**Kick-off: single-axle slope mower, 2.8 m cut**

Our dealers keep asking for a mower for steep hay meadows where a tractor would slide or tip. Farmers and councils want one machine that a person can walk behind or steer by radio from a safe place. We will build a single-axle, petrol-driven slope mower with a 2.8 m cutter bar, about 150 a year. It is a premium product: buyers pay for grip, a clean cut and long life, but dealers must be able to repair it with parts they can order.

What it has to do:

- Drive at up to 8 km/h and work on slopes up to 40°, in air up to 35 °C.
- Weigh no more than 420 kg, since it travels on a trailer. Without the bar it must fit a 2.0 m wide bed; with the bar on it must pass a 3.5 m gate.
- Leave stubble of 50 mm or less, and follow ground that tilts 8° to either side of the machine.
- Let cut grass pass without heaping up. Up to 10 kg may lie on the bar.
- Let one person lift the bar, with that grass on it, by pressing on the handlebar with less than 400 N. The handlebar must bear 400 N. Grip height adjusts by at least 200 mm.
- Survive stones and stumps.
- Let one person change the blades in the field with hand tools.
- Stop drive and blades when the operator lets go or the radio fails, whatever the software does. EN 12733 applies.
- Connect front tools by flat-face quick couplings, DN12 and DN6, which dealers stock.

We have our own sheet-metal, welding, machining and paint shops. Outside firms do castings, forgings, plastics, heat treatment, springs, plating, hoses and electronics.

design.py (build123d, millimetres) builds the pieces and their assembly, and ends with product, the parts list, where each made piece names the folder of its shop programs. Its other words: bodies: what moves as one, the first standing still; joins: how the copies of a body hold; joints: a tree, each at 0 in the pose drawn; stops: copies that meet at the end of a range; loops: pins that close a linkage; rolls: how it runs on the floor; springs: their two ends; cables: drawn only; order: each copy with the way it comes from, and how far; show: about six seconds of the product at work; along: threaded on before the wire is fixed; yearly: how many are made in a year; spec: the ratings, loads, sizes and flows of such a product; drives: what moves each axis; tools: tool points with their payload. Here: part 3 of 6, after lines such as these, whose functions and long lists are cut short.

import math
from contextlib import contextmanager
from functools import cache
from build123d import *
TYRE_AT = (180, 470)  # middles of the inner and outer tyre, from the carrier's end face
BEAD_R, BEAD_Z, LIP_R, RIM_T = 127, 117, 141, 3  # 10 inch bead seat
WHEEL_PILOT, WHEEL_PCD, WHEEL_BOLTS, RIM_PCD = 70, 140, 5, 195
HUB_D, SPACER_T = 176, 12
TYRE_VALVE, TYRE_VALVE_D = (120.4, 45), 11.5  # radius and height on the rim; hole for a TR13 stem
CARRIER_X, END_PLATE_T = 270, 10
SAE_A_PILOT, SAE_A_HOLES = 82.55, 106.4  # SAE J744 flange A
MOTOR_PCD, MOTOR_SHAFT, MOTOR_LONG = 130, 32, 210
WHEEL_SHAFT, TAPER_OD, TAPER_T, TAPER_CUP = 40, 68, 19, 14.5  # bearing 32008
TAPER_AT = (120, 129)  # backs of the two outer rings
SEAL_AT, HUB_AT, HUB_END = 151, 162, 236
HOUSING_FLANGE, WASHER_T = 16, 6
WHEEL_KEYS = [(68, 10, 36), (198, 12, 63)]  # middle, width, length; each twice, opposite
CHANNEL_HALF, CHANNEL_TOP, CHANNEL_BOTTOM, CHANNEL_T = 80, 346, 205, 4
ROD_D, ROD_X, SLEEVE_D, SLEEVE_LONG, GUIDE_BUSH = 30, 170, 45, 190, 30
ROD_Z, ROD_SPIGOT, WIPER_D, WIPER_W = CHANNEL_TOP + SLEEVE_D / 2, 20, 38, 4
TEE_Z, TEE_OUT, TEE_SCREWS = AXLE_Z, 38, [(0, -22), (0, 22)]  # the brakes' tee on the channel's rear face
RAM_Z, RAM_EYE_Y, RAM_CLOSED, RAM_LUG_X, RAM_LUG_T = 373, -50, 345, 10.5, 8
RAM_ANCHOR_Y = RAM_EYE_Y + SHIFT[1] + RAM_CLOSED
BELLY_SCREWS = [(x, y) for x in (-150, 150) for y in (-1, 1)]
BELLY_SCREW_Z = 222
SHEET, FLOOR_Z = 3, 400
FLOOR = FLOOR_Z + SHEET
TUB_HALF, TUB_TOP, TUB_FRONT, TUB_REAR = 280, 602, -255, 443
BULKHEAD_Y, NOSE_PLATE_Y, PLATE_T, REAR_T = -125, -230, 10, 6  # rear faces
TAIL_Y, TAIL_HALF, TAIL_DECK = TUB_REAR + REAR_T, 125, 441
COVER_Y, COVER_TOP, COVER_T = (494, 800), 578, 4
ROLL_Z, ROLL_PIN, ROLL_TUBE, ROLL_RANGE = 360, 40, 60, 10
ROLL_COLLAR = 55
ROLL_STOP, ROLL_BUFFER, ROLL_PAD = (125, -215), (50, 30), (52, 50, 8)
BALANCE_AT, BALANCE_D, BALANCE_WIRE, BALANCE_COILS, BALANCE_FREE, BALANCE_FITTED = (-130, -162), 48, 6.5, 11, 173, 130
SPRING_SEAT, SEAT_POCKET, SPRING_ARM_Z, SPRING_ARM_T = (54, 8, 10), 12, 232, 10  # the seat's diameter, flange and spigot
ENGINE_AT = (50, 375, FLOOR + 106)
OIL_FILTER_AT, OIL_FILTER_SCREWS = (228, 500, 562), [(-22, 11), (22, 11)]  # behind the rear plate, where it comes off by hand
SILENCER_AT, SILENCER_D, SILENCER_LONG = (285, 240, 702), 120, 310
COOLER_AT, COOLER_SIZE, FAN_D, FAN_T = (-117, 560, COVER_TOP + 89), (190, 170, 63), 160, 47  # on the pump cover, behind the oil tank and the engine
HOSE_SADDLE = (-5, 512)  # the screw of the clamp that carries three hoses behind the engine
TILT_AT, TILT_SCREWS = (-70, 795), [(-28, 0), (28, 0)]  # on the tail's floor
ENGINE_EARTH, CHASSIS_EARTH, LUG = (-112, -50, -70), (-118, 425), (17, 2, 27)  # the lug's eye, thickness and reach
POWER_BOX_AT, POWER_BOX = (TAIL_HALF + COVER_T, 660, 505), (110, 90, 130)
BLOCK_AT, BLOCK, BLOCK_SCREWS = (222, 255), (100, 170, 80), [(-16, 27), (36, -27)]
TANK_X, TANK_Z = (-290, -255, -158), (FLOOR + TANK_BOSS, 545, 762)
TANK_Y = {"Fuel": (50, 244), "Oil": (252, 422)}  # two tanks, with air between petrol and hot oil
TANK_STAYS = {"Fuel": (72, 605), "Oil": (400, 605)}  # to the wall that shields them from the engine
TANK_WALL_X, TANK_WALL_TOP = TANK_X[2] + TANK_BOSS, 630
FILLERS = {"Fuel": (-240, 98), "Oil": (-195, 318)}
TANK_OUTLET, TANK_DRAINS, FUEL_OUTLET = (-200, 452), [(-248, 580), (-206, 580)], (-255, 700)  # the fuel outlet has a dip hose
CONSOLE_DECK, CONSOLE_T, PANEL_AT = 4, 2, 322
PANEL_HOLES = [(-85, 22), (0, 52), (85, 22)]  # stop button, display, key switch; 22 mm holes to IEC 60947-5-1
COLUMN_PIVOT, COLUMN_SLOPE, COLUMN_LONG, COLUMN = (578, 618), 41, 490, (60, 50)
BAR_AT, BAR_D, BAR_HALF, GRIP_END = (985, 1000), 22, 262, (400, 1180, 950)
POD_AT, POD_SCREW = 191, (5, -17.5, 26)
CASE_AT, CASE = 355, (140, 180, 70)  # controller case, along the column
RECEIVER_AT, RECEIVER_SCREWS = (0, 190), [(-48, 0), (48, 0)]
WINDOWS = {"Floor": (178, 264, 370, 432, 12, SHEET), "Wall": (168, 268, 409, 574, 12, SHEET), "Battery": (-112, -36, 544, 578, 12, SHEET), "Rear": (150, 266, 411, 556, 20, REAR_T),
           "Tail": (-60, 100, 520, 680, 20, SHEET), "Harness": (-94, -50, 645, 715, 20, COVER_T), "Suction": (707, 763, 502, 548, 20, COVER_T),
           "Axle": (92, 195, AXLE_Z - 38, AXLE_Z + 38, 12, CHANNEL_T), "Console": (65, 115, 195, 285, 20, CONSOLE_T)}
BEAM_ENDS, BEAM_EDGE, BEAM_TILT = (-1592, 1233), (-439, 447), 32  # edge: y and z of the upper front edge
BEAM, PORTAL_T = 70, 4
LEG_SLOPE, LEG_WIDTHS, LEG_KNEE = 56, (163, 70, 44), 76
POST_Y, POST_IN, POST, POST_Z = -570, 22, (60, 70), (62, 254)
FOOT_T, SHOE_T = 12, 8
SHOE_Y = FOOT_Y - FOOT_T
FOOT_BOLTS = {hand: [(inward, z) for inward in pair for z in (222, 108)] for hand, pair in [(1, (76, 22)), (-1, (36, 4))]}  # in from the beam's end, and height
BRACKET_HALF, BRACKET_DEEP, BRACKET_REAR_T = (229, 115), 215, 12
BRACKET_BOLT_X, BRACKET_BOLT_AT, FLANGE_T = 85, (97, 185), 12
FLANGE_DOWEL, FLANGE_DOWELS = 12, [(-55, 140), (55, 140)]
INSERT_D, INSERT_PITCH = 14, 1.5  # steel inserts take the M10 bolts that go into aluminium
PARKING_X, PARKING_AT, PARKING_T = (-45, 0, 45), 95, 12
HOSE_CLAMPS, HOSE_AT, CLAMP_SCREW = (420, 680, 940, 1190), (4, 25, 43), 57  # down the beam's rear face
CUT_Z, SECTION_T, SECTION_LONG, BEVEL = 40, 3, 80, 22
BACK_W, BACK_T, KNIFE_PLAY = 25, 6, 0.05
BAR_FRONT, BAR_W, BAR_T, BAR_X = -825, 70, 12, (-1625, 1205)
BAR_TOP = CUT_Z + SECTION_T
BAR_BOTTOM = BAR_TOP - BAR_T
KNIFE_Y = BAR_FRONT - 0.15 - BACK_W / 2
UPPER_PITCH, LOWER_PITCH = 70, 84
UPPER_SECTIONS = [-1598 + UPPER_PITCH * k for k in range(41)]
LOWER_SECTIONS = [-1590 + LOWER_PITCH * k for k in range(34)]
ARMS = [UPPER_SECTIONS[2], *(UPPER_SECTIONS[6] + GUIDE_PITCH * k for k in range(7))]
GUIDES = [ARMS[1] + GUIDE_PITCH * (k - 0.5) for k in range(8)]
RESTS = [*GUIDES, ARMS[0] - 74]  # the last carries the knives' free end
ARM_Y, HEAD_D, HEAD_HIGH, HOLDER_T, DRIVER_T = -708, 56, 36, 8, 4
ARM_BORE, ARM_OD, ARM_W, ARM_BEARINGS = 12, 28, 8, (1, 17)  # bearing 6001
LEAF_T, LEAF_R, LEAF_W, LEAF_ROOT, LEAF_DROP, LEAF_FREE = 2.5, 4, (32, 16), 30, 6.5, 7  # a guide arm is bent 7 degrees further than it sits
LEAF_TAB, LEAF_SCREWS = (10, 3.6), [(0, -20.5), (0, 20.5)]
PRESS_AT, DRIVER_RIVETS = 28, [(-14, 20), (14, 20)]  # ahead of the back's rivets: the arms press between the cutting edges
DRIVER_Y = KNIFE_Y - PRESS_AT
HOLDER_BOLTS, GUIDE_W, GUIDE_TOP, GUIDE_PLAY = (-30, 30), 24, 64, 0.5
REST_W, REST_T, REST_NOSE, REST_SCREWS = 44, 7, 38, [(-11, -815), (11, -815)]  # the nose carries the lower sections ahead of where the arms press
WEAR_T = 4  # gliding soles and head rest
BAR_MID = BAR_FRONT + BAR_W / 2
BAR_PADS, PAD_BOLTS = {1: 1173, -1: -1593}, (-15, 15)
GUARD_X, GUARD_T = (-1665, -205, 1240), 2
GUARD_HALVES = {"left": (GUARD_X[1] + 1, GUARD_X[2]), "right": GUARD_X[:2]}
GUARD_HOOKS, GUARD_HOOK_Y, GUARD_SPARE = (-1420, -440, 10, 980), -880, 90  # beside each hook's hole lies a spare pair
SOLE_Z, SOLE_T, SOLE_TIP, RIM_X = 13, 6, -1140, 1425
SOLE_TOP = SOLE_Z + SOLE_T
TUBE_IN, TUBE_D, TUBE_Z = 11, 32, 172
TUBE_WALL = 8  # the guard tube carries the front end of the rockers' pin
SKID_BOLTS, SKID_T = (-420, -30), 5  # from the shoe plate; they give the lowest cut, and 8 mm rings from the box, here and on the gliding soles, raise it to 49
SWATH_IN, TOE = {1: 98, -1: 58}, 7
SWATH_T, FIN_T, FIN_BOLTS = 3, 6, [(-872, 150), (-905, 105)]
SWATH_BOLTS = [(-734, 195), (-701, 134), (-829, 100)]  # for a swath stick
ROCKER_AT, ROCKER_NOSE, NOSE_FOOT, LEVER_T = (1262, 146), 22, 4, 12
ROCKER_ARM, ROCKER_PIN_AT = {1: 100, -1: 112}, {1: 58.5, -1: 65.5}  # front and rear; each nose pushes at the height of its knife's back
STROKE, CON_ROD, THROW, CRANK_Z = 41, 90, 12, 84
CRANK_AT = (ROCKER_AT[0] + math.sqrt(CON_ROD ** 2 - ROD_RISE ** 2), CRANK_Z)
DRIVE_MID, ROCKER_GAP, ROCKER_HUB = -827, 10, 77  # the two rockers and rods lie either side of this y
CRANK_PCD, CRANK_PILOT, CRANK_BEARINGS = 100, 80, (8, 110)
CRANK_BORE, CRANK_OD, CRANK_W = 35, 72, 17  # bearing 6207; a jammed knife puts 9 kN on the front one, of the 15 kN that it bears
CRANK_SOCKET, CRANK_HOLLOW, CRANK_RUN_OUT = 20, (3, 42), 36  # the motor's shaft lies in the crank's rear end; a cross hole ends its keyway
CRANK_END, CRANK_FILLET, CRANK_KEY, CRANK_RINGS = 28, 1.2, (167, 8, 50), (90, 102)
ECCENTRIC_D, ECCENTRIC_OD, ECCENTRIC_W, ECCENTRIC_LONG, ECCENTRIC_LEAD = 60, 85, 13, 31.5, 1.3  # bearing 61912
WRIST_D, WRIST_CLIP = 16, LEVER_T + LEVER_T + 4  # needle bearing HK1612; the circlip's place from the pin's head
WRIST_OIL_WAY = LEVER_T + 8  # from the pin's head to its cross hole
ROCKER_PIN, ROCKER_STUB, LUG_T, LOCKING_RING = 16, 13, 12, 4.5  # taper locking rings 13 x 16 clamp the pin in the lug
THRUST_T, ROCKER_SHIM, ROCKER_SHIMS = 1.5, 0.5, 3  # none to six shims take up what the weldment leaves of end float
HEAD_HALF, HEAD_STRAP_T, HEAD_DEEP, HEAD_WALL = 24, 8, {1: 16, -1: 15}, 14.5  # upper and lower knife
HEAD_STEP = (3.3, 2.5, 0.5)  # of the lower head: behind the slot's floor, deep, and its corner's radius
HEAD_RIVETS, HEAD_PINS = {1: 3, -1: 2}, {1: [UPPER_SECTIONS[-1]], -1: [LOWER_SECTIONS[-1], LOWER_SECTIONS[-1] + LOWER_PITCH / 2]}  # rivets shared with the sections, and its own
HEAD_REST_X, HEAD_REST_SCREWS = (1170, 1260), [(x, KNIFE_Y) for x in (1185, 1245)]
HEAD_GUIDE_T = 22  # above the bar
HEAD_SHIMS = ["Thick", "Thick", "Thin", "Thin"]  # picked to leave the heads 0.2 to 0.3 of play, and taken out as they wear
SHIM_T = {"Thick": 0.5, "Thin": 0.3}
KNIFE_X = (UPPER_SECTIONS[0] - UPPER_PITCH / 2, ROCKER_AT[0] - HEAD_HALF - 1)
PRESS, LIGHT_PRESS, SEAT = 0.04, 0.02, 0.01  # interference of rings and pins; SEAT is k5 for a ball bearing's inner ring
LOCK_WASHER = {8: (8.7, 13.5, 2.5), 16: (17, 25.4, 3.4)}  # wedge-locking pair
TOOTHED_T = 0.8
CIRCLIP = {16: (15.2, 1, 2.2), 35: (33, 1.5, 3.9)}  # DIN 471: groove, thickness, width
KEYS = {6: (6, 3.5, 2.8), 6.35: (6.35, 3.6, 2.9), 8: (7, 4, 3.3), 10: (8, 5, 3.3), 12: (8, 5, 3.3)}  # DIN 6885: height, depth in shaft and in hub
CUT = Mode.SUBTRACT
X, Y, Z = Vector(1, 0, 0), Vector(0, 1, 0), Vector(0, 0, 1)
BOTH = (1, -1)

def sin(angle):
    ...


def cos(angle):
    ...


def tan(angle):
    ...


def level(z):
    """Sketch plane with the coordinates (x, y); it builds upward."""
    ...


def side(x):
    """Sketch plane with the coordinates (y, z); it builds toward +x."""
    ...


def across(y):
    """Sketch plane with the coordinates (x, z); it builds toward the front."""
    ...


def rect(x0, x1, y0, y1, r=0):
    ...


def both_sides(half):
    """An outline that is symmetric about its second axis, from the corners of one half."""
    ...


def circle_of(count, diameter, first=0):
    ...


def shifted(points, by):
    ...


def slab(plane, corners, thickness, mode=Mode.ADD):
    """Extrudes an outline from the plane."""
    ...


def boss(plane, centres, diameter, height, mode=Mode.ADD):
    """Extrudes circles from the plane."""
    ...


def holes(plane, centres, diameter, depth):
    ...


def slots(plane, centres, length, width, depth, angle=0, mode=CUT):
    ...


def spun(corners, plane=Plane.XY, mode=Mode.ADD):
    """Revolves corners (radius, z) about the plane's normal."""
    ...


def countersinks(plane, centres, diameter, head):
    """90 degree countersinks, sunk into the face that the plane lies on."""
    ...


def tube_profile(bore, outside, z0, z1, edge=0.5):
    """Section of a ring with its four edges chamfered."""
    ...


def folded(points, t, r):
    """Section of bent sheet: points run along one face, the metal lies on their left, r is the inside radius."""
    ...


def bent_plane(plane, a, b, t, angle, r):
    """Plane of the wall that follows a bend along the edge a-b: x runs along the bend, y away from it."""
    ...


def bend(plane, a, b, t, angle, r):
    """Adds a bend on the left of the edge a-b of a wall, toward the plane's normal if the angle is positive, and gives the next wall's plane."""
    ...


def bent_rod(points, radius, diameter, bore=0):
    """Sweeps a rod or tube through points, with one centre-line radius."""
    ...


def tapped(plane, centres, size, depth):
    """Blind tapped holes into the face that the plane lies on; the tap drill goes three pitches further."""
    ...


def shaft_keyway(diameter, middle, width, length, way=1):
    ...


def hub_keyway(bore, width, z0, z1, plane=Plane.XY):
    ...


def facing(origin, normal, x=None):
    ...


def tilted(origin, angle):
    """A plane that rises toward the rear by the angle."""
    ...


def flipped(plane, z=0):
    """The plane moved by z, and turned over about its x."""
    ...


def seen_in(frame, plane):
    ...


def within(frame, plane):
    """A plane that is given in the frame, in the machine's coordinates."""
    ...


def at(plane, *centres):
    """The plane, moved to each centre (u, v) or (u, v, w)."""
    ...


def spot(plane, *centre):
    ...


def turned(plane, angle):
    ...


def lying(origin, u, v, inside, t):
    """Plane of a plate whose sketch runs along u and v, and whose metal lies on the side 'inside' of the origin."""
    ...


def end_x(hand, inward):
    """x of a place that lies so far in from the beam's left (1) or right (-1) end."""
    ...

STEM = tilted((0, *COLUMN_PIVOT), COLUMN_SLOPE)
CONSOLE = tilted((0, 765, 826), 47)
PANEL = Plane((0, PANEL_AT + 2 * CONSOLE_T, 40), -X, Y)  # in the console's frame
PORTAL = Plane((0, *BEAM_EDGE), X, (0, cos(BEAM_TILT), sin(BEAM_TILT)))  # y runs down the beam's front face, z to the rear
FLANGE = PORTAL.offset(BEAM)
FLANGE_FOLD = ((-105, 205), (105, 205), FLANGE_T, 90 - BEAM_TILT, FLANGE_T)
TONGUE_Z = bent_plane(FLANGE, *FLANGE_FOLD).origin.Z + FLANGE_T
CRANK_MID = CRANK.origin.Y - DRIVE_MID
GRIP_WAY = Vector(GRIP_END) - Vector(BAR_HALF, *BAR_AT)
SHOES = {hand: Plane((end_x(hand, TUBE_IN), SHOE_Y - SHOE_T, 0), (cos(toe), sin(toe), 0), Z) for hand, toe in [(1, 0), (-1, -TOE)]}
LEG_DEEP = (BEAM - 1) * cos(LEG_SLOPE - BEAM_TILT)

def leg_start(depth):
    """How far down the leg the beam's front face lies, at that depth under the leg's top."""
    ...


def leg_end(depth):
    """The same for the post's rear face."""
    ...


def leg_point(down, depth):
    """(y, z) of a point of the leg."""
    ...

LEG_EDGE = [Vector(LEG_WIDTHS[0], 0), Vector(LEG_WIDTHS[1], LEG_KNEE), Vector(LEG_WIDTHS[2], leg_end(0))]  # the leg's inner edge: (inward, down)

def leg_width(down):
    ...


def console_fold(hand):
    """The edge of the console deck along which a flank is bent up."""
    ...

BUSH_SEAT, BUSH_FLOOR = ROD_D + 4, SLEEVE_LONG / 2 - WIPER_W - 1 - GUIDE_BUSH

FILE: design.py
def make_guide_sleeve(stock=0):
    """Stock is what the boring after welding takes off a side of each bush's seat."""
    with BuildPart() as sleeve:
        half, bore, seat = SLEEVE_LONG / 2, BUSH_SEAT / 2 - stock, WIPER_D / 2
        end = [(ROD_D / 2 + 1, BUSH_FLOOR), (bore, BUSH_FLOOR), (bore, half - WIPER_W - 1 - stock / 0.6), (BUSH_SEAT / 2 + 0.6, half - WIPER_W), (seat, half - WIPER_W), (seat, half - 0.5), (seat + 0.5, half),
               (SLEEVE_D / 2 - 1, half), (SLEEVE_D / 2, half - 1)]
        spun([*end, *((r, -z) for r, z in reversed(end))])
    return sleeve.part


def make_guide_rod():
    """Its spigot is bolted in the bulkhead, at z = 0; the far end lies free in the rear plate's bore, so the frame's length doesn't matter."""
    r, spigot, tip, long = ROD_D / 2 - 0.02, ROD_SPIGOT / 2 - 0.02, 1 - PLATE_T, TAIL_Y + 4 - BULKHEAD_Y
    with BuildPart() as rod:
        spun([(0, tip), (spigot - 1, tip), (spigot, tip + 1), (spigot, 0), (r - 1, 0), (r, 2.5), (r, long - 1), (r - 1, long), (0, long)])
        tapped(flipped(level(tip)), [(0, 0)], 12, 30)
    return rod.part


def make_belly_guard():
    half, long, low = CHANNEL_HALF, CARRIER_X - END_PLATE_T - 4, CHANNEL_BOTTOM - 5
    with BuildPart() as guard:
        slab(side(-long), folded([(half, BELLY_SCREW_Z + 16), (half, low), (-half, low), (-half, BELLY_SCREW_Z + 16)], SHEET, 4), 2 * long)
        holes(across(half + SHEET), [(x, BELLY_SCREW_Z) for x, y in BELLY_SCREWS if y > 0], 9, 2 * (half + SHEET))
        holes(level(low - SHEET), [(-200, 0), (0, 0), (200, 0)], 20, SHEET)
    return guard.part


def make_bearing_housing():
    """Packed with grease; the motor shuts its inner end, with sealant on both faces of the end plate"""
    a, b = TAPER_AT
    seat, pilot, end = (TAPER_OD - PRESS) / 2, SAE_A_PILOT / 2, SEAL_AT + 8
    with BuildPart() as housing:
        spun([(35.5, -3), (pilot - 0.5, -3), (pilot, -2.5), (pilot, 0), (79, 0), (80, 1), (80, HOUSING_FLANGE - 1), (79, HOUSING_FLANGE), (50, HOUSING_FLANGE, 2), (50, end - 1), (49, end),
              (36.6, end), (36, end - 1), (36, SEAL_AT), (seat + 0.6, SEAL_AT), (seat, SEAL_AT - 1), (seat, b), (30, b), (30, a), (seat, a), (seat, a - TAPER_T), (35, a - TAPER_T - 2), (35, -2.5)])
        holes(level(0), circle_of(4, MOTOR_PCD, 45), 13.5, HOUSING_FLANGE)
    return housing.part


def make_wheel_shaft():
    stub, seat, collar, end = MOTOR_SHAFT / 2 - 0.03, WHEEL_SHAFT / 2, TAPER_AT[1] + TAPER_T, HUB_END - 2
    thread_end = TAPER_AT[0] - TAPER_T + 1
    with BuildPart() as shaft:
        spun([(0, 48), (stub - 1, 48), (stub, 49), (stub, 88), (seat - 1, 88), (seat, 89), (seat, thread_end), (seat + PRESS / 2, thread_end + 1), (seat + PRESS / 2, collar), (24.5, collar),
              (25, collar + 0.5), (25, HUB_AT - 1), (24.4, HUB_AT), (seat - 0.03, HUB_AT), (seat - 0.03, end - 1), (seat - 1, end), (0, end)])  # M40 x 1.5 behind the inner bearing
        for key, d in zip(WHEEL_KEYS, (MOTOR_SHAFT, WHEEL_SHAFT)):
            for way in BOTH:
                shaft_keyway(d, *key, way)
        tapped(level(end), [(0, 0)], 16, 32)
    return shaft.part


def make_wheel_sleeve():
    ends = (2, 87.8)
    with BuildPart() as sleeve:
        spun(tube_profile(MOTOR_SHAFT, 50, *ends, 0.8))
        for angle in (0, 180):
            hub_keyway(MOTOR_SHAFT, 10, *ends, turned(level(0), angle))
    return sleeve.part


def make_wheel_hub():
    bore, pilot, face = WHEEL_SHAFT / 2, WHEEL_PILOT / 2 - 0.05, TYRE_AT[0] - RIM_T
    with BuildPart() as hub:
        spun([(bore + 1, HUB_AT), (HUB_D / 2 - 1, HUB_AT), (HUB_D / 2, HUB_AT + 1), (HUB_D / 2, face - 1), (HUB_D / 2 - 1, face), (pilot, face), (pilot, face + 10), (pilot - 1, face + 11),
              (30, face + 11), (30, HUB_END - 1), (29, HUB_END), (bore + 1, HUB_END), (bore, HUB_END - 1), (bore, HUB_AT + 1)])
        for angle in (0, 180):
            hub_keyway(WHEEL_SHAFT, 12, HUB_AT, HUB_END, turned(level(0), angle))
        holes(level(HUB_AT), circle_of(WHEEL_BOLTS, WHEEL_PCD), 12, face - HUB_AT)
    return hub.part


def washer(bore, outside, t):
    with BuildPart() as disc:
        boss(level(0), [(0, 0)], outside, t)
        holes(level(0), [(0, 0)], bore, t)
    return disc.part


def make_end_washer():
    return washer(17, 58, WASHER_T)


def make_spacer_flange():
    with BuildPart() as flange:
        boss(level(0), [(0, 0)], HUB_D, SPACER_T)
        holes(level(0), [(0, 0)], WHEEL_PILOT + 0.2, SPACER_T)
        holes(level(0), circle_of(WHEEL_BOLTS, WHEEL_PCD), 13.5, SPACER_T)
        holes(level(0), circle_of(WHEEL_BOLTS, WHEEL_PCD, 180), 12, SPACER_T)
    return flange.part


SPACER_Z = (TYRE_AT[0] + RIM_T + 5.5, TYRE_AT[1] + RIM_T + 3)


def make_spacer_tube():
    with BuildPart() as tube:
        boss(level(SPACER_Z[0]), [(0, 0)], WHEEL_PILOT, SPACER_Z[1] - SPACER_Z[0])
        holes(level(SPACER_Z[0]), [(0, 0)], WHEEL_PILOT - 8, SPACER_Z[1] - SPACER_Z[0])
    return tube.part


VALVE_SEAT = facing((0, *TYRE_VALVE), -Y)


def make_rim_half():
    with BuildPart() as rim:
        spun(folded([(WHEEL_PILOT / 2 + 0.2, 0), (118, 0), (122, 76), (BEAD_R, 90), (BEAD_R, BEAD_Z), (LIP_R, BEAD_Z), (LIP_R, BEAD_Z + 11)], RIM_T, 4))
        holes(level(0), circle_of(WHEEL_BOLTS, WHEEL_PCD), 13.5, RIM_T)
        holes(level(0), circle_of(WHEEL_BOLTS, RIM_PCD, 180), 9, RIM_T)
        holes(VALVE_SEAT.offset(-2), [(0, 0)], TYRE_VALVE_D, RIM_T + 4)
    return rim.part


# ---------------------------------------------------------------- portal

ROLL_SHOULDER = TUB_FRONT - 0.3
ROLL_PIN_LONG = BULKHEAD_Y - ROLL_SHOULDER + 0.3
ROLL_MITRE = FLANGE.offset(FLANGE_T).intersect(Axis((0, 0, ROLL_Z), Y)).Y - ROLL_SHOULDER


def make_roll_pin():
    r, long = ROLL_PIN / 2 - 0.03, ROLL_PIN_LONG
    with BuildPart() as pin:
        spun([(0, ROLL_MITRE - 25), (ROLL_COLLAR / 2, ROLL_MITRE - 25), (ROLL_COLLAR / 2, 0), (r, 0), (r, long - 1.5), (r - 1, long), (0, long)])
        split(bisect_by=tilted((0, 0, ROLL_MITRE), BEAM_TILT))
        tapped(level(long), [(0, 0)], 16, 32)
    return pin.part


def make_tool_flange():
    with BuildPart() as flange:
        slab(level(0), [(105, 205), (-105, 205), (-105, 78, 12), (105, 78, 12)], FLANGE_T)
        tongue = bend(level(0), *FLANGE_FOLD)
        reach = ROLL_STOP[0] + ROLL_BUFFER[0] / 2 + 2
        slab(tongue, [(0, 0), (210, 0), (105 + reach, 14, 10), (105 + reach, 61, 12), (105 - reach, 61, 12), (105 - reach, 14, 10)], FLANGE_T)
        holes(level(0), [(hand * BRACKET_BOLT_X, BRACKET_BOLT_AT[0]) for hand in BOTH], 11, FLANGE_T)
        holes(level(0), [(hand * BRACKET_BOLT_X, BRACKET_BOLT_AT[1]) for hand in BOTH], 10, FLANGE_T)
        holes(level(0), FLANGE_DOWELS, FLANGE_DOWEL - LIGHT_PRESS, FLANGE_T)
        holes(seen_in(FLANGE, level(TONGUE_Z)), both_sides([ROLL_STOP]), 10, -FLANGE_T)
    return flange.part


def make_spring_arm():
    """Hangs under the tool flange's tongue, and holds the balance spring's bolt."""
    t, half, leg = SPRING_ARM_T, 22, -11
    shelf = level(SPRING_ARM_Z - t)
    with BuildPart() as arm:
        slab(shelf, [(half, leg), (half, 22, 21), (-half, 22, 21), (-half, leg)], t)
        upright = bend(shelf, (half, leg), (-half, leg), t, 90, 22)
        slab(upright, rect(0, 2 * half, 0, TONGUE_Z - FLANGE_T - upright.origin.Z), t)
        holes(shelf, [(0, 0)], 12, t)
    return arm.part

def make_spring_seat():
    """The spring bears on z = 0; the pocket takes the bolt's tip."""
    (diameter, flange, spigot), r = SPRING_SEAT, BALANCE_D / 2 - BALANCE_WIRE - 0.5
    with BuildPart() as seat:
        spun([(0, SEAT_POCKET - flange), (6.25, SEAT_POCKET - flange), (6.25, -flange), (diameter / 2 - 0.5, -flange), (diameter / 2, 0.5 - flange), (diameter / 2, -0.5), (diameter / 2 - 0.5, 0),
              (r, 0), (r, 3), (r - 2, spigot), (0, spigot)])
    return seat.part


def make_balance_spring():
    with BuildPart() as spring:
        boss(level(0), [(0, 0)], BALANCE_D, BALANCE_FITTED)
        holes(level(0), [(0, 0)], BALANCE_D - 2 * BALANCE_WIRE, BALANCE_FITTED)
    return spring.part


def make_beam():
    t, long = PORTAL_T, BEAM_ENDS[1] - BEAM_ENDS[0] - 2 * PORTAL_T
    with BuildPart() as beam:
        slab(side(BEAM_ENDS[0] + t), rect(0, BEAM, 0, BEAM, 1), long)
        slab(side(BEAM_ENDS[0] + t), rect(t, BEAM - t, t, BEAM - t), long, CUT)
        holes(level(BEAM), [(x, CLAMP_SCREW) for x in HOSE_CLAMPS], 9, -t)
    return beam.part


def bracket_plate(t):
    slab(level(0), both_sides([(BRACKET_HALF[0], BEAM), (BRACKET_HALF[1], BRACKET_DEEP, 12)]), t)
    holes(level(0), [(hand * BRACKET_BOLT_X, BRACKET_BOLT_AT[1]) for hand in BOTH], 11, t)


def make_bracket_front():
    with BuildPart() as plate:
        bracket_plate(PORTAL_T)
    return plate.part


def make_bracket_rear():
    with BuildPart() as plate:
        bracket_plate(BRACKET_REAR_T)
        holes(level(0), [(hand * BRACKET_BOLT_X, BRACKET_BOLT_AT[0]) for hand in BOTH], INSERT_D, BRACKET_REAR_T)
        holes(level(0), FLANGE_DOWELS, FLANGE_DOWEL + 0.1, BRACKET_REAR_T)
    return plate.part


BRACKET_ROOM = BEAM - PORTAL_T - BRACKET_REAR_T


def make_bracket_rim():
    top, bottom = BRACKET_HALF
    slope = math.atan2(BRACKET_DEEP - BEAM, top - bottom)
    start = (top - PORTAL_T * math.cos(slope) / math.tan(slope), BEAM + PORTAL_T * math.cos(slope))
    with BuildPart() as rim:
        slab(level(0), folded(both_sides([start, (bottom, BRACKET_DEEP)]), PORTAL_T, 8), BRACKET_ROOM)
    return rim.part


def make_bracket_spacer():
    with BuildPart() as tube:
        boss(level(0), [(0, 0)], 20, BRACKET_ROOM)
        holes(level(0), [(0, 0)], 12, BRACKET_ROOM)
    return tube.part


def make_parking_plate():
    with BuildPart() as plate:
        slab(level(0), [(-70, BEAM), (70, BEAM), (70, PARKING_AT + 20, 10), (-70, PARKING_AT + 20, 10)], PARKING_T)
        holes(level(0), [(x, PARKING_AT) for x in PARKING_X], 12, PARKING_T)
    return plate.part


def leg_plate(start, end):
    """Top or bottom of a leg: (inward, down)."""
    with BuildPart() as plate:
        slab(level(0), [(PORTAL_T, start), (leg_width(start), start), (LEG_WIDTHS[1], LEG_KNEE, 20), (leg_width(end), end), (PORTAL_T, end)], PORTAL_T)
    return plate.part


def make_leg_top():
    return leg_plate(leg_start(PORTAL_T), leg_end(0))


def make_leg_bottom():
    return leg_plate(leg_start(LEG_DEEP), leg_end(LEG_DEEP - PORTAL_T))


def make_leg_side():
    corner = lambda u, v: tuple(PORTAL.from_local_coords((0, u, v)))[1:]
    with BuildPart() as plate:
        slab(level(0), [BEAM_EDGE, (*corner(0, BEAM), 3), (*corner(BEAM, BEAM), 3), (*corner(BEAM, 0), 20), leg_point(leg_end(LEG_DEEP), LEG_DEEP), leg_point(leg_end(0), 0)], PORTAL_T)
    return plate.part


def leg_web(k):
    """One of the two plates that close a leg's inner side: (along the edge from the knee, depth), with the outer face on z = 0."""
    way = (LEG_EDGE[2 * k] - LEG_EDGE[1]).normalized()
    reach = leg_end if k else leg_start
    along = lambda depth: (reach(depth) + (0 if k else PORTAL_T * abs(way.X)) - LEG_KNEE) / way.Y
    top, bottom = PORTAL_T, LEG_DEEP - PORTAL_T
    with BuildPart() as plate:
        slab(level(0), [(0, top), (along(top), top), (along(bottom), bottom), (0, bottom)], PORTAL_T)
    return plate.part


def make_leg_gusset():
    return leg_web(0)


def make_leg_web():
    return leg_web(1)


def make_post():
    w, d = POST
    with BuildPart() as post:
        slab(level(POST_Z[0]), rect(-w / 2, w / 2, -d / 2, d / 2, 1), POST_Z[1] - POST_Z[0])
        slab(level(POST_Z[0]), rect(PORTAL_T - w / 2, w / 2 - PORTAL_T, PORTAL_T - d / 2, d / 2 - PORTAL_T), POST_Z[1] - POST_Z[0], CUT)
        holes(across(-d / 2), [(u - POST_IN, z) for u, z in FOOT_BOLTS[-1][:2]], 11, -PORTAL_T)  # room for the bolts' tips
    return post.part


def make_post_cap():
    with BuildPart() as cap:
        slab(level(0), rect(1 - POST[0] / 2, POST[0] / 2 - 1, 1 - POST[1] / 2, POST[1] / 2 - 1, 3), PORTAL_T)
    return cap.part


def foot_plate(hand):
    with BuildPart() as plate:
        slab(level(0), rect(-14, SWATH_IN[hand] - 2, POST_Z[0] + 10, POST_Z[1] - 4, 10), FOOT_T)
        holes(level(0), FOOT_BOLTS[hand], INSERT_D, FOOT_T)
    return plate.part


def make_foot_plate_left():
    return foot_plate(1)


def make_foot_plate_right():
    return foot_plate(-1)


# ---------------------------------------------------------------- shoes

def make_drive_plate():
    inner, (cx, cz) = end_x(1, SWATH_IN[1] - 2), CRANK_AT
    with BuildPart() as plate:
        slab(level(0), [(inner, SOLE_TOP), (RIM_X, SOLE_TOP), (RIM_X, cz + 54, 30), (cx + 35, cz + 84, 30), (1292, cz + 90, 30), (end_x(1, -14), 244, 14), (inner, 244, 10)], SHOE_T)
        holes(level(0), [(end_x(1, u), v) for u, v in FOOT_BOLTS[1]], 11, SHOE_T)
        holes(level(0), [CRANK_AT], CRANK_PILOT, SHOE_T)
        holes(level(0), [*shifted(circle_of(4, CRANK_PCD, 45), CRANK_AT), ROCKER_AT], 9, SHOE_T)
    return plate.part


def make_divider_plate():
    inner = SWATH_IN[-1] - 2
    with BuildPart() as plate:
        slab(level(0), [(-17, SOLE_TOP), (inner, SOLE_TOP), (inner, 244, 10), (-14, 244, 10), (-17, 150)], SHOE_T)
        holes(level(0), FOOT_BOLTS[-1], 11, SHOE_T)
    return plate.part


def sole_holes(hand):
    holes(SHOES[hand], [(0, y) for y in SKID_BOLTS], 9, SOLE_T)
    holes(level(0), [(BAR_PADS[hand] + u, BAR_MID) for u in PAD_BOLTS], 12, SOLE_T)


def make_drive_sole():
    tip = end_x(1, TUBE_IN)
    with BuildPart() as sole:
        slab(level(0), [(1137, SHOE_Y), (1137, -880, 30), (tip - 28, SOLE_TIP, 20), (tip + 34, SOLE_TIP, 12), (RIM_X + 3, -928, 12), (RIM_X + 3, SHOE_Y)], SOLE_T)
        slab(level(0), [(1255, -945, 12), (1350, -945, 12), (1255, -1065, 12)], SOLE_T, CUT)  # grass falls out here
        holes(level(0), [(1385, -880)], 36, SOLE_T)
        holes(level(0), HEAD_REST_SCREWS, 6, SOLE_T)
        sole_holes(1)
    return sole.part


def make_divider_sole():
    x = end_x(-1, TUBE_IN)
    tip = x + (SOLE_TIP - SHOE_Y) * tan(TOE)
    with BuildPart() as sole:
        slab(level(0), [(x - 30, SHOE_Y), (tip - 26, SOLE_TIP, 18), (tip + 28, SOLE_TIP, 18), (x + 24, -850, 40), (x + 46, SHOE_Y)], SOLE_T)
        sole_holes(-1)
    return sole.part


def make_shoe_rim():
    with BuildPart() as rim:
        slab(level(0), folded([(end_x(1, TUBE_IN) + 34, SOLE_TIP + 5), (RIM_X, -926), (RIM_X, SHOE_Y - SHOE_T)], 4, 8), 44)
        slots(side(RIM_X), [(-810, 22)], 110, 12, -4)
    return rim.part


def make_bar_pad():
    with BuildPart() as pad:
        slab(level(0), rect(-32, 32, -BAR_W / 2 + 4, BAR_W / 2, 5), BAR_BOTTOM - SOLE_TOP)
        holes(level(0), [(u, 0) for u in PAD_BOLTS], 10, BAR_BOTTOM - SOLE_TOP)
    return pad.part


TUBE_SLOPE, TUBE_R = 27, 100
TUBE_END = SOLE_TOP + TUBE_D / 2 * cos(TUBE_SLOPE) + SHEET * sin(TUBE_SLOPE)
GUARD_TUBE = [(0, 0, TUBE_Z), (0, -195, TUBE_Z), (0, -195 - (TUBE_Z - TUBE_END) / tan(TUBE_SLOPE), TUBE_END)]


def make_guard_tube():
    with BuildPart() as tube:
        bent_rod(GUARD_TUBE, TUBE_R, TUBE_D, TUBE_D - 2 * TUBE_WALL)
    return tube.part


def make_tube_cap():
    r = TUBE_D / 2
    with BuildPart() as cap:
        slab(level(0), [(-r, -r), (r, -r), (r, r, r - 1), (-r, r, r - 1)], SHEET)
    return cap.part


def make_skid():
    front, rear = SKID_BOLTS
    with BuildPart() as skid:
        slab(side(-25), folded([(front - 25, SOLE_Z - SKID_T), (front + 35, SOLE_Z - SKID_T), (front + 95, 0), (rear - 95, 0), (rear - 35, SOLE_Z - SKID_T), (rear + 25, SOLE_Z - SKID_T)], SKID_T, 20), 50)
        holes(level(0), [(0, y) for y in SKID_BOLTS], 9, SOLE_Z)
    return skid.part


def swath_fold(hand):
    edge = end_x(hand, SWATH_IN[hand] - 4)
    return across(SHOE_Y - SHOE_T), *[(edge, 85), (edge, 244)][::hand], SWATH_T, 90 + TOE, 4


def swath_leaf(hand, t, outboard):
    """Plane (y, z) of a plate that lies on the inboard face of the swath plate's leaf, toward one side of it."""
    wall = bent_plane(*swath_fold(hand))
    return lying(Vector(wall.origin.X, wall.origin.Y, 0) + wall.y_dir * LEAF_Y, -wall.y_dir, Z, wall.z_dir * outboard, t)


LEAF_Y = SHOE_Y - SHOE_T - 8


def swath_plate(hand):
    t, leaf, toe = SWATH_T, swath_leaf(hand, SWATH_T, 1), end_x(hand, FOOT_BOLTS[hand][0][0] - 16)
    foot, (edge, _), *_ = swath_fold(hand)
    with BuildPart() as plate:
        slab(foot, [(edge, 85), (toe, 85, 5), (toe, 244, 5), (edge, 244)], t)
        holes(foot, [(end_x(hand, u), v) for u, v in FOOT_BOLTS[hand][:2]], 11, t)
        bend(*swath_fold(hand))
        slab(leaf, [(LEAF_Y, 85), (LEAF_Y, 244), (-750, 238, 40), (-872, 184, 40), (-948, 85, 4)], t)
        holes(leaf, FIN_BOLTS + SWATH_BOLTS, 9, t)
    return plate.part


def make_swath_plate_left():
    return swath_plate(1)


def make_swath_plate_right():
    return swath_plate(-1)


def make_fin():
    with BuildPart() as fin:
        slab(level(0), [(-850, 85, 6), (-850, 186, 10), (-1010, 196, 150), (-1112, 60, 60), (-1118, 22, 12), (-1050, 22, 30), (-945, 85, 30)], FIN_T)
        holes(level(0), FIN_BOLTS, 9, FIN_T)
    return fin.part


# ---------------------------------------------------------------- knife drive

ROCKER_BOSS = CRANK_MID - ROCKER_HUB - 0.1 - THRUST_T
ROCKER_SHIMS_AT = CRANK_MID + ROCKER_HUB + 0.1 + THRUST_T
LUG_AT = ROCKER_SHIMS_AT + ROCKER_SHIMS * ROCKER_SHIM


def make_rocker_boss():
    with BuildPart() as tube:
        spun(tube_profile(ROCKER_PIN, 30, 0, ROCKER_BOSS))
    return tube.part


def make_rocker_lug():
    edge = end_x(1, TUBE_IN) + TUBE_D / 2 - ROCKER_AT[0]
    with BuildPart() as lug:
        slab(level(0), [(edge, -20), (19, -19, 17), (19, 19, 17), (edge, 20)], LUG_T)
        holes(level(0), [(0, 0)], ROCKER_PIN, LUG_T)
    return lug.part


ROCKER_SHOULDER, ROCKER_PIN_LONG, LOCKING_END = LUG_AT + 3, LUG_AT + LUG_T - 1, LUG_AT + LUG_T + 1.5


def make_rocker_pin():
    """Bolted against the drive plate; at the front, the end bolt drives the locking rings against its shoulder, and they spread into the lug."""
    r, stub = ROCKER_PIN / 2 - 0.015, ROCKER_STUB / 2 - 0.01
    with BuildPart() as pin:
        spun([(0, 0), (r - 1, 0), (r, 1), (r, ROCKER_SHOULDER), (stub, ROCKER_SHOULDER), (stub, ROCKER_PIN_LONG - 0.5), (stub - 0.5, ROCKER_PIN_LONG), (0, ROCKER_PIN_LONG)])
        for end in (flipped(level(0)), level(ROCKER_PIN_LONG)):
            tapped(end, [(0, 0)], 8, 20)
    return pin.part


def rocker(way):
    arm, wrist, eye, flank = ROCKER_ARM[way], ROCKER_PIN_AT[way], 26, 5
    with BuildPart() as lever:
        boss(level(0), [(0, 0)], 2 * eye, LEVER_T)
        slab(level(0), both_sides([(eye * cos(flank), -eye * sin(flank)), (eye / cos(flank) - (wrist + 6) * tan(flank), -wrist - 6, 20), (7, 18 - arm, 8), (7, -arm)]), LEVER_T)
        boss(level(0), [(0, -arm)], ROCKER_NOSE, LEVER_T)
        fillet(lever.edges().filter_by(Axis.Z).filter_by_position(Axis.Y, 6 - arm, 10 - arm), 7)
        slab(level(0), rect(-ROCKER_NOSE, ROCKER_NOSE, -arm - ROCKER_NOSE, -arm - NOSE_FOOT), LEVER_T, CUT)  # the lower head passes under the front nose
        holes(level(0), [(0, 0)], 25, LEVER_T)
        holes(level(0), [(0, -wrist)], WRIST_D - PRESS, LEVER_T)
    return lever.part


def make_front_rocker():
    return rocker(1)


def make_rear_rocker():
    return rocker(-1)


def make_wrist_pin(stock=0):
    """Case-hardened, since the needles run on it; stock is what grinding takes off a side."""
    r, (groove, t, _), end = WRIST_D / 2 + stock, CIRCLIP[WRIST_D], WRIST_CLIP + 4
    with BuildPart() as pin:
        spun([(0, -2.5), (9.5, -2.5), (10, -2), (10, 0), (r, 0), (r, WRIST_CLIP), (groove / 2, WRIST_CLIP), (groove / 2, WRIST_CLIP + t + 0.1), (r, WRIST_CLIP + t + 0.1), (r, end - 1 - stock), (WRIST_D / 2 - 1, end), (0, end)])
        holes(level(end), [(0, 0)], 6, -8)  # for the grease nipple
        holes(level(end), [(0, 0)], 5, WRIST_OIL_WAY - 2 - end)
        holes(across(0), [(0, WRIST_OIL_WAY)], 2.5, WRIST_D)  # comes out under the needles, square to the rod's thrust
    return pin.part


def make_rocker_hub():
    step = ROCKER_GAP / 2 + LEVER_T
    with BuildPart() as hub:
        spun([(9.5, 0.1), (12, 0.1), (12.525, 1), (12.525, step), (15.5, step), (16, step + 0.5), (16, ROCKER_HUB - 1), (15, ROCKER_HUB), (9.5, ROCKER_HUB), (9, ROCKER_HUB - 0.5), (9, 0.6)])
    return hub.part


ROD_EYES = (ECCENTRIC_OD - LIGHT_PRESS, 22 - LIGHT_PRESS)  # the small eye is N6, for the needle bearing HK1612


def make_con_rod():
    with BuildPart() as rod:
        boss(level(0), [(0, 0)], ECCENTRIC_OD + 16, LEVER_T)
        slab(level(0), [(30, -20), (CON_ROD, -14), (CON_ROD, 14), (30, 20)], LEVER_T)
        boss(level(0), [(CON_ROD, 0)], 38, LEVER_T)
        for d, x in zip(ROD_EYES, (0, CON_ROD)):
            holes(level(0), [(x, 0)], d, LEVER_T)
    return rod.part


def make_crank_housing():
    a, b = CRANK_BEARINGS
    pilot, seat, shoulder, end = CRANK_PILOT / 2 - 0.025, (CRANK_OD - LIGHT_PRESS) / 2, CRANK_OD / 2 - 4, b + CRANK_W
    with BuildPart() as housing:
        spun([(seat + 1, -2.5), (pilot - 0.5, -2.5), (pilot, -2), (pilot, 0), (59, 0), (60, 1), (60, 11), (59, 12), (42, 12), (42, end - 2), (40, end), (seat + 0.5, end), (seat, end - 0.5),
              (seat, b), (shoulder, b), (shoulder, a + CRANK_W), (seat, a + CRANK_W), (seat, a), (seat + 0.5, a - 2), (seat + 0.5, -2)])
        for z in CRANK_RINGS:
            spun(rect(40.5, 42, z, z + 3), mode=CUT)
        holes(level(0), circle_of(4, CRANK_PCD, 45), 9, 12)
    return housing.part


def make_crank_shaft():
    (a, b), (rear, floor), (groove, clip, _) = CRANK_BEARINGS, CRANK_HOLLOW, CIRCLIP[CRANK_BORE]
    collar, seat, end = b + CRANK_W, CRANK_MID - ECCENTRIC_LONG, CRANK_MID + ECCENTRIC_LONG - 0.5
    r, socket, stub = (CRANK_BORE + SEAT) / 2, CRANK_SOCKET / 2, CRANK_END / 2 - 0.015
    with BuildPart() as shaft:
        spun([(0, floor), (socket, floor), (socket, rear + 0.5), (socket + 0.5, rear), (r - 0.5, rear), (r, rear + 0.5), (r, a - clip - 0.1), (groove / 2, a - clip - 0.1), (groove / 2, a), (r, a),
              (r, collar), (20.5, collar), (21, collar + 0.5), (21, seat - 0.5), (20.5, seat), (stub, seat, CRANK_FILLET), (stub, end - 1), (stub - 1, end), (0, end)])
        holes(side(0), [(0, CRANK_RUN_OUT)], 8, CRANK_BORE)
        hub_keyway(CRANK_SOCKET, 6, rear, CRANK_RUN_OUT)
        shaft_keyway(CRANK_END, *CRANK_KEY)
        tapped(level(end), [(0, 0)], 8, 18)
    return shaft.part


def make_eccentric():
    """Turned about its own middle; the shaft's bore lies one throw aside, and its lead-in clears the shaft's fillet."""
    r, step, long, bore = (ECCENTRIC_D + SEAT) / 2, ECCENTRIC_LONG - ECCENTRIC_W, ECCENTRIC_LONG, CRANK_END / 2
    shaft = Plane((0, -THROW, 0))
    with BuildPart() as disc:
        spun([(0, 0), (32, 0), (32.5, 0.5), (32.5, step), (r, step), (r, long - 0.5), (r - 0.5, long), (0, long)])
        spun([(0, 0), (bore, 0), (bore, long - ECCENTRIC_LEAD / tan(30)), (bore + ECCENTRIC_LEAD, long), (0, long)], shaft, CUT)
        hub_keyway(CRANK_END, CRANK_KEY[1], 0, long, shaft)
    return disc.part


def make_crank_washer():
    return washer(9, 42, 4)


UPPER_BACK_Z, LOWER_BACK_Z = BAR_TOP + KNIFE_PLAY, CUT_Z - SECTION_T - BACK_T
NOSE_Y = {way: DRIVE_MID - way * (ROCKER_GAP + LEVER_T) / 2 for way in BOTH}
SECTIONS = {1: (UPPER_SECTIONS, UPPER_PITCH), -1: (LOWER_SECTIONS, LOWER_PITCH)}


def rivet_places(sections, pitch):
    return [x + hand * pitch / 4 for x in sections for hand in (-1, 1)]


def head_rivets(way):
    """The sections' rivets that go through the head's strap too."""
    return rivet_places(*SECTIONS[way])[-HEAD_RIVETS[way]:]


def head_fork(way):
    """Front face, floor of the slot and rear face, from the middle of the knife's back toward the rear."""
    nose = NOSE_Y[way] - KNIFE_Y
    floor = nose - LEVER_T / 2 - 3.5
    return min(floor - HEAD_WALL, -BACK_W / 2), floor, max(nose + LEVER_T / 2 + 1, BACK_W / 2)


def head_nipple(way):
    return facing((0, -way * head_fork(way)[0], (HEAD_DEEP[way] - HEAD_STEP[1] * (way < 0)) / 2), way * Y)


def knife_head(way):
    """A strap that is riveted on the knife's back, and a fork that slides onto the rocker's nose from the front. The strap's free face is z = 0."""
    (front, floor, rear), slot, deep = head_fork(way), ROCKER_NOSE / 2 + 0.05, HEAD_DEEP[way]
    rivets = [(x - ROCKER_AT[0], 0) for x in head_rivets(way) + HEAD_PINS[way]]
    fork = [(-HEAD_HALF, front, 4 * (way > 0)), (HEAD_HALF, front, 4), (HEAD_HALF, rear, 4), (slot, rear, 1), (slot, floor, 3.2), (-slot, floor, 3.2), (-slot, rear, 1), (-HEAD_HALF, rear, 4 * (way < 0))]
    with BuildPart() as head:
        slab(level(0), [(u, -way * v, r) for u, v, r in fork], deep)
        if way < 0:  # lifted over the rests, its wall passes under the front rocker
            wall, ledge = floor + HEAD_STEP[0], deep - HEAD_STEP[1]
            slab(side(-HEAD_HALF), [(front, ledge), (wall, ledge, HEAD_STEP[2]), (wall, deep), (front, deep)], 2 * HEAD_HALF, CUT)
        start = rivets[0][0] - 9
        slab(level(0), [(start, -BACK_W / 2, 4), (-HEAD_HALF, -BACK_W / 2), (-HEAD_HALF, BACK_W / 2), (start, BACK_W / 2, 4)], HEAD_STRAP_T)
        fillet(head.edges().filter_by(Axis.Z).sort_by_distance((-HEAD_HALF, BACK_W / 2, HEAD_STRAP_T / 2))[0], 6)
        holes(level(0), rivets, 5.1, HEAD_STRAP_T)
        countersinks(flipped(level(0)), rivets, 5.1, 8.7)
        holes(head_nipple(way), [(0, 0)], 6, -8)  # the grease goes on into the fork
        holes(head_nipple(way), [(0, 0)], 5, front - floor)
    return head.part


def make_upper_head():
    return knife_head(1)


def make_lower_head():
    return knife_head(-1)


HEAD_ROOF = BAR_TOP + HEAD_GUIDE_T - (UPPER_BACK_Z + BACK_T + HEAD_STRAP_T + 0.25)
HEAD_FOOT = HEAD_GUIDE_T - sum(SHIM_T[kind] for kind in HEAD_SHIMS)


def make_head_guide():
    """Stands on its shims on the bar's end, and roofs the upper head's strap. Its top is z = 0."""
    with BuildPart() as guide:
        slab(level(0), rect(-29, 29, -20, BAR_MID - KNIFE_Y + 7, 4), HEAD_ROOF)
        slab(level(0), rect(-29, 29, -20, BAR_W / 2, 4), HEAD_FOOT)
        holes(level(0), [(u, 0) for u in PAD_BOLTS], 11, HEAD_FOOT)
    return guide.part


def head_shim(kind):
    with BuildPart() as shim:
        slab(level(0), rect(-29, 29, 1 - BAR_W / 2, 20, 4), SHIM_T[kind])
        holes(level(0), [(u, 0) for u in PAD_BOLTS], 11, SHIM_T[kind])
    return shim.part


def make_thick_shim():
    return head_shim("Thick")


def make_thin_shim():
    return head_shim("Thin")


def make_head_rest():
    """The lower head's strap slides on it."""
    with BuildPart() as rest:
        slab(level(0), rect(*HEAD_REST_X, KNIFE_Y - 14, BAR_FRONT + 1, 4), WEAR_T)
        holes(level(0), HEAD_REST_SCREWS, 6.6, WEAR_T)
        countersinks(level(WEAR_T), HEAD_REST_SCREWS, 6.6, 13.8)
    return rest.part


# ---------------------------------------------------------------- cutter bar

def cutting_edge(pitch, hand):
    """From the section's shoulder to its tip."""
    return Vector(hand * (pitch / 2 - 0.3), 20), Vector(hand * 9, SECTION_LONG - 12)


def section_outline(pitch):
    root, tip = cutting_edge(pitch, 1)
    return both_sides([(root.X, -12), (root.X, root.Y), (tip.X, tip.Y)])


def knife_section(pitch, more=()):
    """The shear face is z = 0, the rivets lie on y = 0."""
    with BuildPart() as section:
        slab(level(0), section_outline(pitch), SECTION_T)
        for hand in BOTH:
            root, tip = cutting_edge(pitch, hand)
            out = (tip - root).normalized().cross(Z) * hand
            split(bisect_by=Plane(root, z_dir=out * sin(BEVEL) + Z * cos(BEVEL)), keep=Keep.BOTTOM)
        rivets = [*((x, 0) for x in rivet_places([0], pitch)), *more]
        holes(level(0), rivets, 5.1, SECTION_T)
        countersinks(flipped(level(0)), [(u, -v) for u, v in rivets], 5.1, 8.7)
    return section.part


def make_upper_section():
    return knife_section(UPPER_PITCH)


def make_driver_section():
    return knife_section(UPPER_PITCH, DRIVER_RIVETS)


def make_lower_section():
    return knife_section(LOWER_PITCH)


def knife_back(way):
    """The sections lie on z = 0."""
    rivets, pins = ([(x, 0) for x in places] for places in (rivet_places(*SECTIONS[way]), HEAD_PINS[way]))
    with BuildPart() as sink:
        Cone(2.55, 4.35, 1.8, align=(Align.CENTER, Align.CENTER, Align.MAX))
    with BuildPart() as back:
        slab(level(0), rect(*KNIFE_X, -BACK_W / 2, BACK_W / 2), BACK_T)
        holes(level(0), rivets, 5.1, BACK_T)
        with Locations(*[(x, y, BACK_T) for x, y in rivets]):
            add(sink.part, mode=CUT)
        holes(level(0), pins, 5.1, BACK_T)
        countersinks(flipped(level(0)), pins, 5.1, 8.7)
    return back.part


def make_upper_back():
    return knife_back(1)


def make_lower_back():
    return knife_back(-1)


def make_knife_driver():
    """Riveted on a section, between its bevels; the arm's tab stands in its slot."""
    slot = LEAF_TAB[0] / 2 + 0.25
    with BuildPart() as driver:
        slab(level(0), both_sides([(23, BACK_W / 2 + 0.5, 2), (23, PRESS_AT - 3, 6), (14, PRESS_AT + 10, 5)]), DRIVER_T)
        slab(level(0), rect(-slot, slot, PRESS_AT - 3.8, PRESS_AT + 2.2, 0.6), DRIVER_T, CUT)
        holes(level(0), DRIVER_RIVETS, 5.1, DRIVER_T)
        countersinks(level(DRIVER_T), DRIVER_RIVETS, 5.1, 8.7)
    return driver.part


def make_bar_back():
    with BuildPart() as bar:
        slab(level(0), rect(*BAR_X, BAR_FRONT, BAR_FRONT + BAR_W), BAR_T)
        holes(level(0), [(x + u, BAR_MID) for x in ARMS for u in HOLDER_BOLTS], 9, BAR_T)
        holes(level(0), [*((x, BAR_MID) for x in GUIDES), *((x + u, y) for x in RESTS for u, y in REST_SCREWS)], 8, BAR_T)
        holes(level(0), [(x + u, BAR_MID) for x in BAR_PADS.values() for u in PAD_BOLTS], 11, BAR_T)
    return bar.part


def make_knife_guide():
    """Bridges the upper knife's back and stops its sections from lifting. It hooks behind the bar, so one screw holds it; the sketch is (y, z)."""
    front, rear, roof = BAR_FRONT - BACK_W - 0.3, BAR_FRONT + BAR_W + 0.2, UPPER_BACK_Z + BACK_T + 3.3
    nose = UPPER_BACK_Z + GUIDE_PLAY
    hook = [(rear - 6.4, BAR_TOP), (rear - 6.4, BAR_TOP + 4, 3.1), (rear, BAR_TOP + 4, 3.1), (rear, BAR_TOP - 5, 0.5), (rear + 6, BAR_TOP - 5, 2)]
    with BuildPart() as guide:
        slab(level(0), [(BAR_FRONT, BAR_TOP), *hook, (-738, 62, 3), (-742, 70, 3), (BAR_MID + 15, GUIDE_TOP, 20), (BAR_MID - 15, GUIDE_TOP, 20), (-830, 62, 30), (front - 13, 54, 5), (front - 13, nose, 1),
                        (front, nose), (front, roof, 3.2), (BAR_FRONT, roof, 3.2)], GUIDE_W)
        holes(across(GUIDE_TOP), [(BAR_MID, GUIDE_W / 2)], 9, GUIDE_TOP - BAR_TOP)
    return guide.part


def make_knife_rest():
    """Carries the lower knife's back, and its sections on a raised nose."""
    front, half, tip = BAR_FRONT - BACK_W - 0.3, REST_W / 2, KNIFE_Y - REST_NOSE
    nose = [(-half, tip, 10), (half, tip, 10)]
    with BuildPart() as rest:
        slab(level(0), [*nose, (half, BAR_MID + 5, 4), (-half, BAR_MID + 5, 4)], -REST_T)
        slab(level(0), [*nose, (half, front), (-half, front)], BACK_T)
        holes(level(0), REST_SCREWS, 9, -REST_T)
    return rest.part


GLIDER_Z = BAR_BOTTOM - REST_T - WEAR_T


def make_gliding_sole():
    """Carries the bar between its shoes, and keeps the screws under it off the ground"""
    with BuildPart() as sole:
        slab(side(-REST_W / 2), folded([(-830, GLIDER_Z), (-795, GLIDER_Z), (-763, 0), (-735, 0), (-709, 13)], WEAR_T, 12), REST_W)
        holes(level(GLIDER_Z), REST_SCREWS, 9, WEAR_T)
    return sole.part


def make_arm_holder():
    bolts = BAR_MID - ARM_Y
    with BuildPart() as holder:
        slab(level(0), both_sides([(46, bolts - 18, 8), (46, bolts + 30, 15), (24, 24, 20)]), HOLDER_T)
        holes(level(0), [(u, bolts) for u in HOLDER_BOLTS], 8, HOLDER_T)
        holes(level(0), [(0, 0)], 10, HOLDER_T)
    return holder.part


def make_arm_head():
    r, seat, (low, high) = HEAD_D / 2, (ARM_OD - LIGHT_PRESS) / 2, ARM_BEARINGS
    with BuildPart() as head:
        spun([(seat + 0.5, 0.5), (r - 6, 0.5), (r, 8, 6), (r, HEAD_HIGH, 2), (seat + 0.6, HEAD_HIGH), (seat + 0.1, HEAD_HIGH - 0.5), (seat + 0.1, high + ARM_W + 1), (seat, high + ARM_W), (seat, high),
              (12, high), (12, low + ARM_W), (seat, low + ARM_W), (seat, low)])
        tapped(level(HEAD_HIGH), LEAF_SCREWS, 6, 12)
    return head.part


def make_guide_arm():
    """A leaf spring of 8.7 N/mm whose root shuts the head. Bent 16 mm, it presses with 135 N, which holds the edges shut against 95 N of wedging; levered up by 6 mm, it swings aside."""
    (root, tip), t, r, lid = LEAF_W, LEAF_T, LEAF_R, level(HEAD_HIGH)
    with BuildPart() as arm:
        boss(lid, [(0, 0)], HEAD_D - 4, t)
        slab(lid, rect(-root / 2, root / 2, -LEAF_ROOT, 0), t)
        holes(lid, LEAF_SCREWS, 6.6, t)
        leaf = bend(lid, (root / 2, -LEAF_ROOT), (-root / 2, -LEAF_ROOT), t, -LEAF_DROP, r)
        long = (leaf.origin.Y + r * sin(LEAF_DROP) - r - t / 2 - DRIVER_Y + ARM_Y) / cos(LEAF_DROP)
        ends = ((root - tip) / 2, long), ((root + tip) / 2, long)
        slab(leaf, [(0, 0), (root, 0), *ends[::-1]], t)
        finger = bend(leaf, *ends, t, LEAF_DROP - 90, r)
        shoulder, (width, depth) = finger.origin.Z + BAR_BOTTOM - UPPER_BACK_Z - DRIVER_T, LEAF_TAB
        slab(finger, shifted(both_sides([(tip / 2, 0), (tip / 2, shoulder), (width / 2, shoulder), (width / 2, shoulder + depth - 1), (width / 2 - 1, shoulder + depth)]), (tip / 2, 0)), t)
    return arm.part


GUARD_PROFILE = folded([(-854, BAR_BOTTOM - REST_T), (-936, BAR_BOTTOM - REST_T), (-936, 42), (-900, 60), (-847, 57.95)], GUARD_T, 3)


def guard_holes(start, end):
    places = [p for x in GUARD_HOOKS for p in [(x, GUARD_HOOK_Y), (x + GUARD_SPARE, GUARD_HOOK_Y + 8), (x + GUARD_SPARE, GUARD_HOOK_Y + 20)]]
    return [(x - start, y) for x, y in places if start < x < end]


def guard_half(start, end):
    """An extruded profile that pinches the noses of the guides and rests."""
    with BuildPart() as guard:
        slab(side(0), GUARD_PROFILE, end - start)
        holes(level(GUIDE_TOP), guard_holes(start, end), 4.5, -10)
    return guard.part


def make_knife_guard_left():
    return guard_half(*GUARD_HALVES["left"])


def make_knife_guard_right():
    return guard_half(*GUARD_HALVES["right"])


# ---------------------------------------------------------------- where the copies lie, and the order of assembly

PLACES, BODIES, JOINS, STEPS = {}, {"chassis": []}, [], [[]]
HERE = Plane.XY
SIDES = {1: "left", -1: "right"}


def listed(value):
    return value if isinstance(value, list) else [value]


def numbers(vector):
    return [round(c, 4) for c in vector]


def copy(name, place, on="chassis", **joins):
    PLACES.setdefault(name, []).append(place.location)
    label = f"{name}-{len(PLACES[name])}"
    BODIES.setdefault(on, []).append(label)
    JOINS.extend([label, other, kind] for kind, others in joins.items() for other in listed(others))
    return label


def step(copies, *moves, **words):
    """The moves lead from the copies' place outward."""
    if len(moves) == 1:
        words |= {"from": numbers(moves[0].normalized()), "travel": round(moves[0].length, 1)}
    elif moves:
        words["path"] = [numbers(move) for move in moves]
    STEPS[-1].append({"put": copies, **words})
    return copies


def put(name, places, *moves, on="chassis", **joins):
    """One step of assembly; without moves the copies come along their own z."""
    places = listed(places)
    return step([copy(name, place, on, **joins) for place in places], *(moves or [places[0].z_dir * 120]))


@contextmanager
def group(name, *moves):
    """What is built aside first, and then put in as one."""
    STEPS.append([])
    yield
    steps = STEPS.pop()
    STEPS[-1].append({"group": name, "steps": steps})
    step([f"@{name}"], *moves)


def bearing(name, place, outer, inner, seat, move, shaft=()):
    """Both rings of a bearing, each on its own body."""
    return step([copy(f"{name} outer ring", place, outer, press=seat), copy(f"{name} inner ring", place, inner, press=list(shaft))], move)


def grommet(name, plane, hand=1, on="chassis"):
    left, right, bottom, top, *_ = WINDOWS[name]
    put(f"{name} grommet", spot(plane, hand * (left + right) / 2, (bottom + top) / 2), plane.z_dir * 12, on=on)


def shaft_end(end, *moves, on):
    """End washer, locking washer and bolt."""
    seat = end.offset(WASHER_T)
    for name, place, reach in [("End washer", end, 10), ("Lock washer M16", seat, 10), ("Bolt M16x35", seat.offset(LOCK_WASHER[16][2]), 36)]:
        put(name, place, end.z_dir * reach, *moves, on=on)

def key_place(frame, diameter, middle, width, _):
    return Plane(frame.from_local_coords((diameter / 2 - KEYS[width][1], 0, middle)), frame.z_dir, frame.x_dir)


underneath = lambda plane, points: at(flipped(plane), *[(u, -v) for u, v in points])
under = lambda points: underneath(level(FLOOR_Z), points)
ENGINE = Plane(ENGINE_AT)
VALVES = Plane((*BLOCK_AT, FLOOR))
SILENCER = Plane(SILENCER_AT)
COOLER = spot(side(COOLER_AT[0]), *COOLER_AT[1:])
TILT = spot(level(FLOOR), *TILT_AT)
STAR = Plane(Vector(ENGINE_AT) + ENGINE_EARTH, Y, -X)
STAR_LUGS = [turned(STAR.offset(TOOTHED_T + k * LUG[1]), angle) for k, angle in enumerate((180, -90, 0))]  # to battery, power box and chassis
BOND = turned(spot(level(FLOOR + TOOTHED_T), *CHASSIS_EARTH), -60)
SADDLE_CLAMP = Plane((HOSE_SADDLE[0], HOSE_SADDLE[1] - CLAMP_SCREW, COVER_TOP))
POWER = spot(side(POWER_BOX_AT[0]), *POWER_BOX_AT[1:])
FILTER = turned(spot(level(TANK_Z[2] + 30), *FILLERS["Oil"]), 90)
PICK_UP = spot(across(TANK_Y["Fuel"][0] - 12), *FUEL_OUTLET)
FUEL_STAY = spot(side(TANK_WALL_X + SHEET), *TANK_STAYS["Fuel"])
OIL_FILTER = Plane(OIL_FILTER_AT)
TEE = facing((0, CHANNEL_HALF, TEE_Z), Y, X)
RAM = Plane((0, RAM_ANCHOR_Y, RAM_Z), X, -Y)
CONTROLLER = flipped(spot(STEM, 0, CASE_AT), -COLUMN[1] / 2)
FLANKS = [within(CONSOLE, bent_plane(*console_fold(hand))) for hand in BOTH]
RECEIVER = spot(CONSOLE, *RECEIVER_AT, CONSOLE_DECK + CONSOLE_T)
SWITCHES = at(within(CONSOLE, PANEL), *[(u, 0) for u, _ in PANEL_HOLES])
GRIPS = {hand: Plane(end, Z.cross(way), way) for hand in BOTH for end, way in [[Vector(hand * v.X, v.Y, v.Z) for v in (Vector(GRIP_END), GRIP_WAY)]]}
PODS = {hand: GRIPS[hand].offset(-POD_AT) for hand in BOTH}
LEVER = spot(PODS[-1], 0, 35, 44)
BEAM_TOP = Plane(PORTAL.origin, X, -PORTAL.y_dir)
ROCKERS = {way: Plane((ROCKER_AT[0], DRIVE_MID, ROCKER_AT[1]), way * X, -way * Y) for way in BOTH}  # front and rear
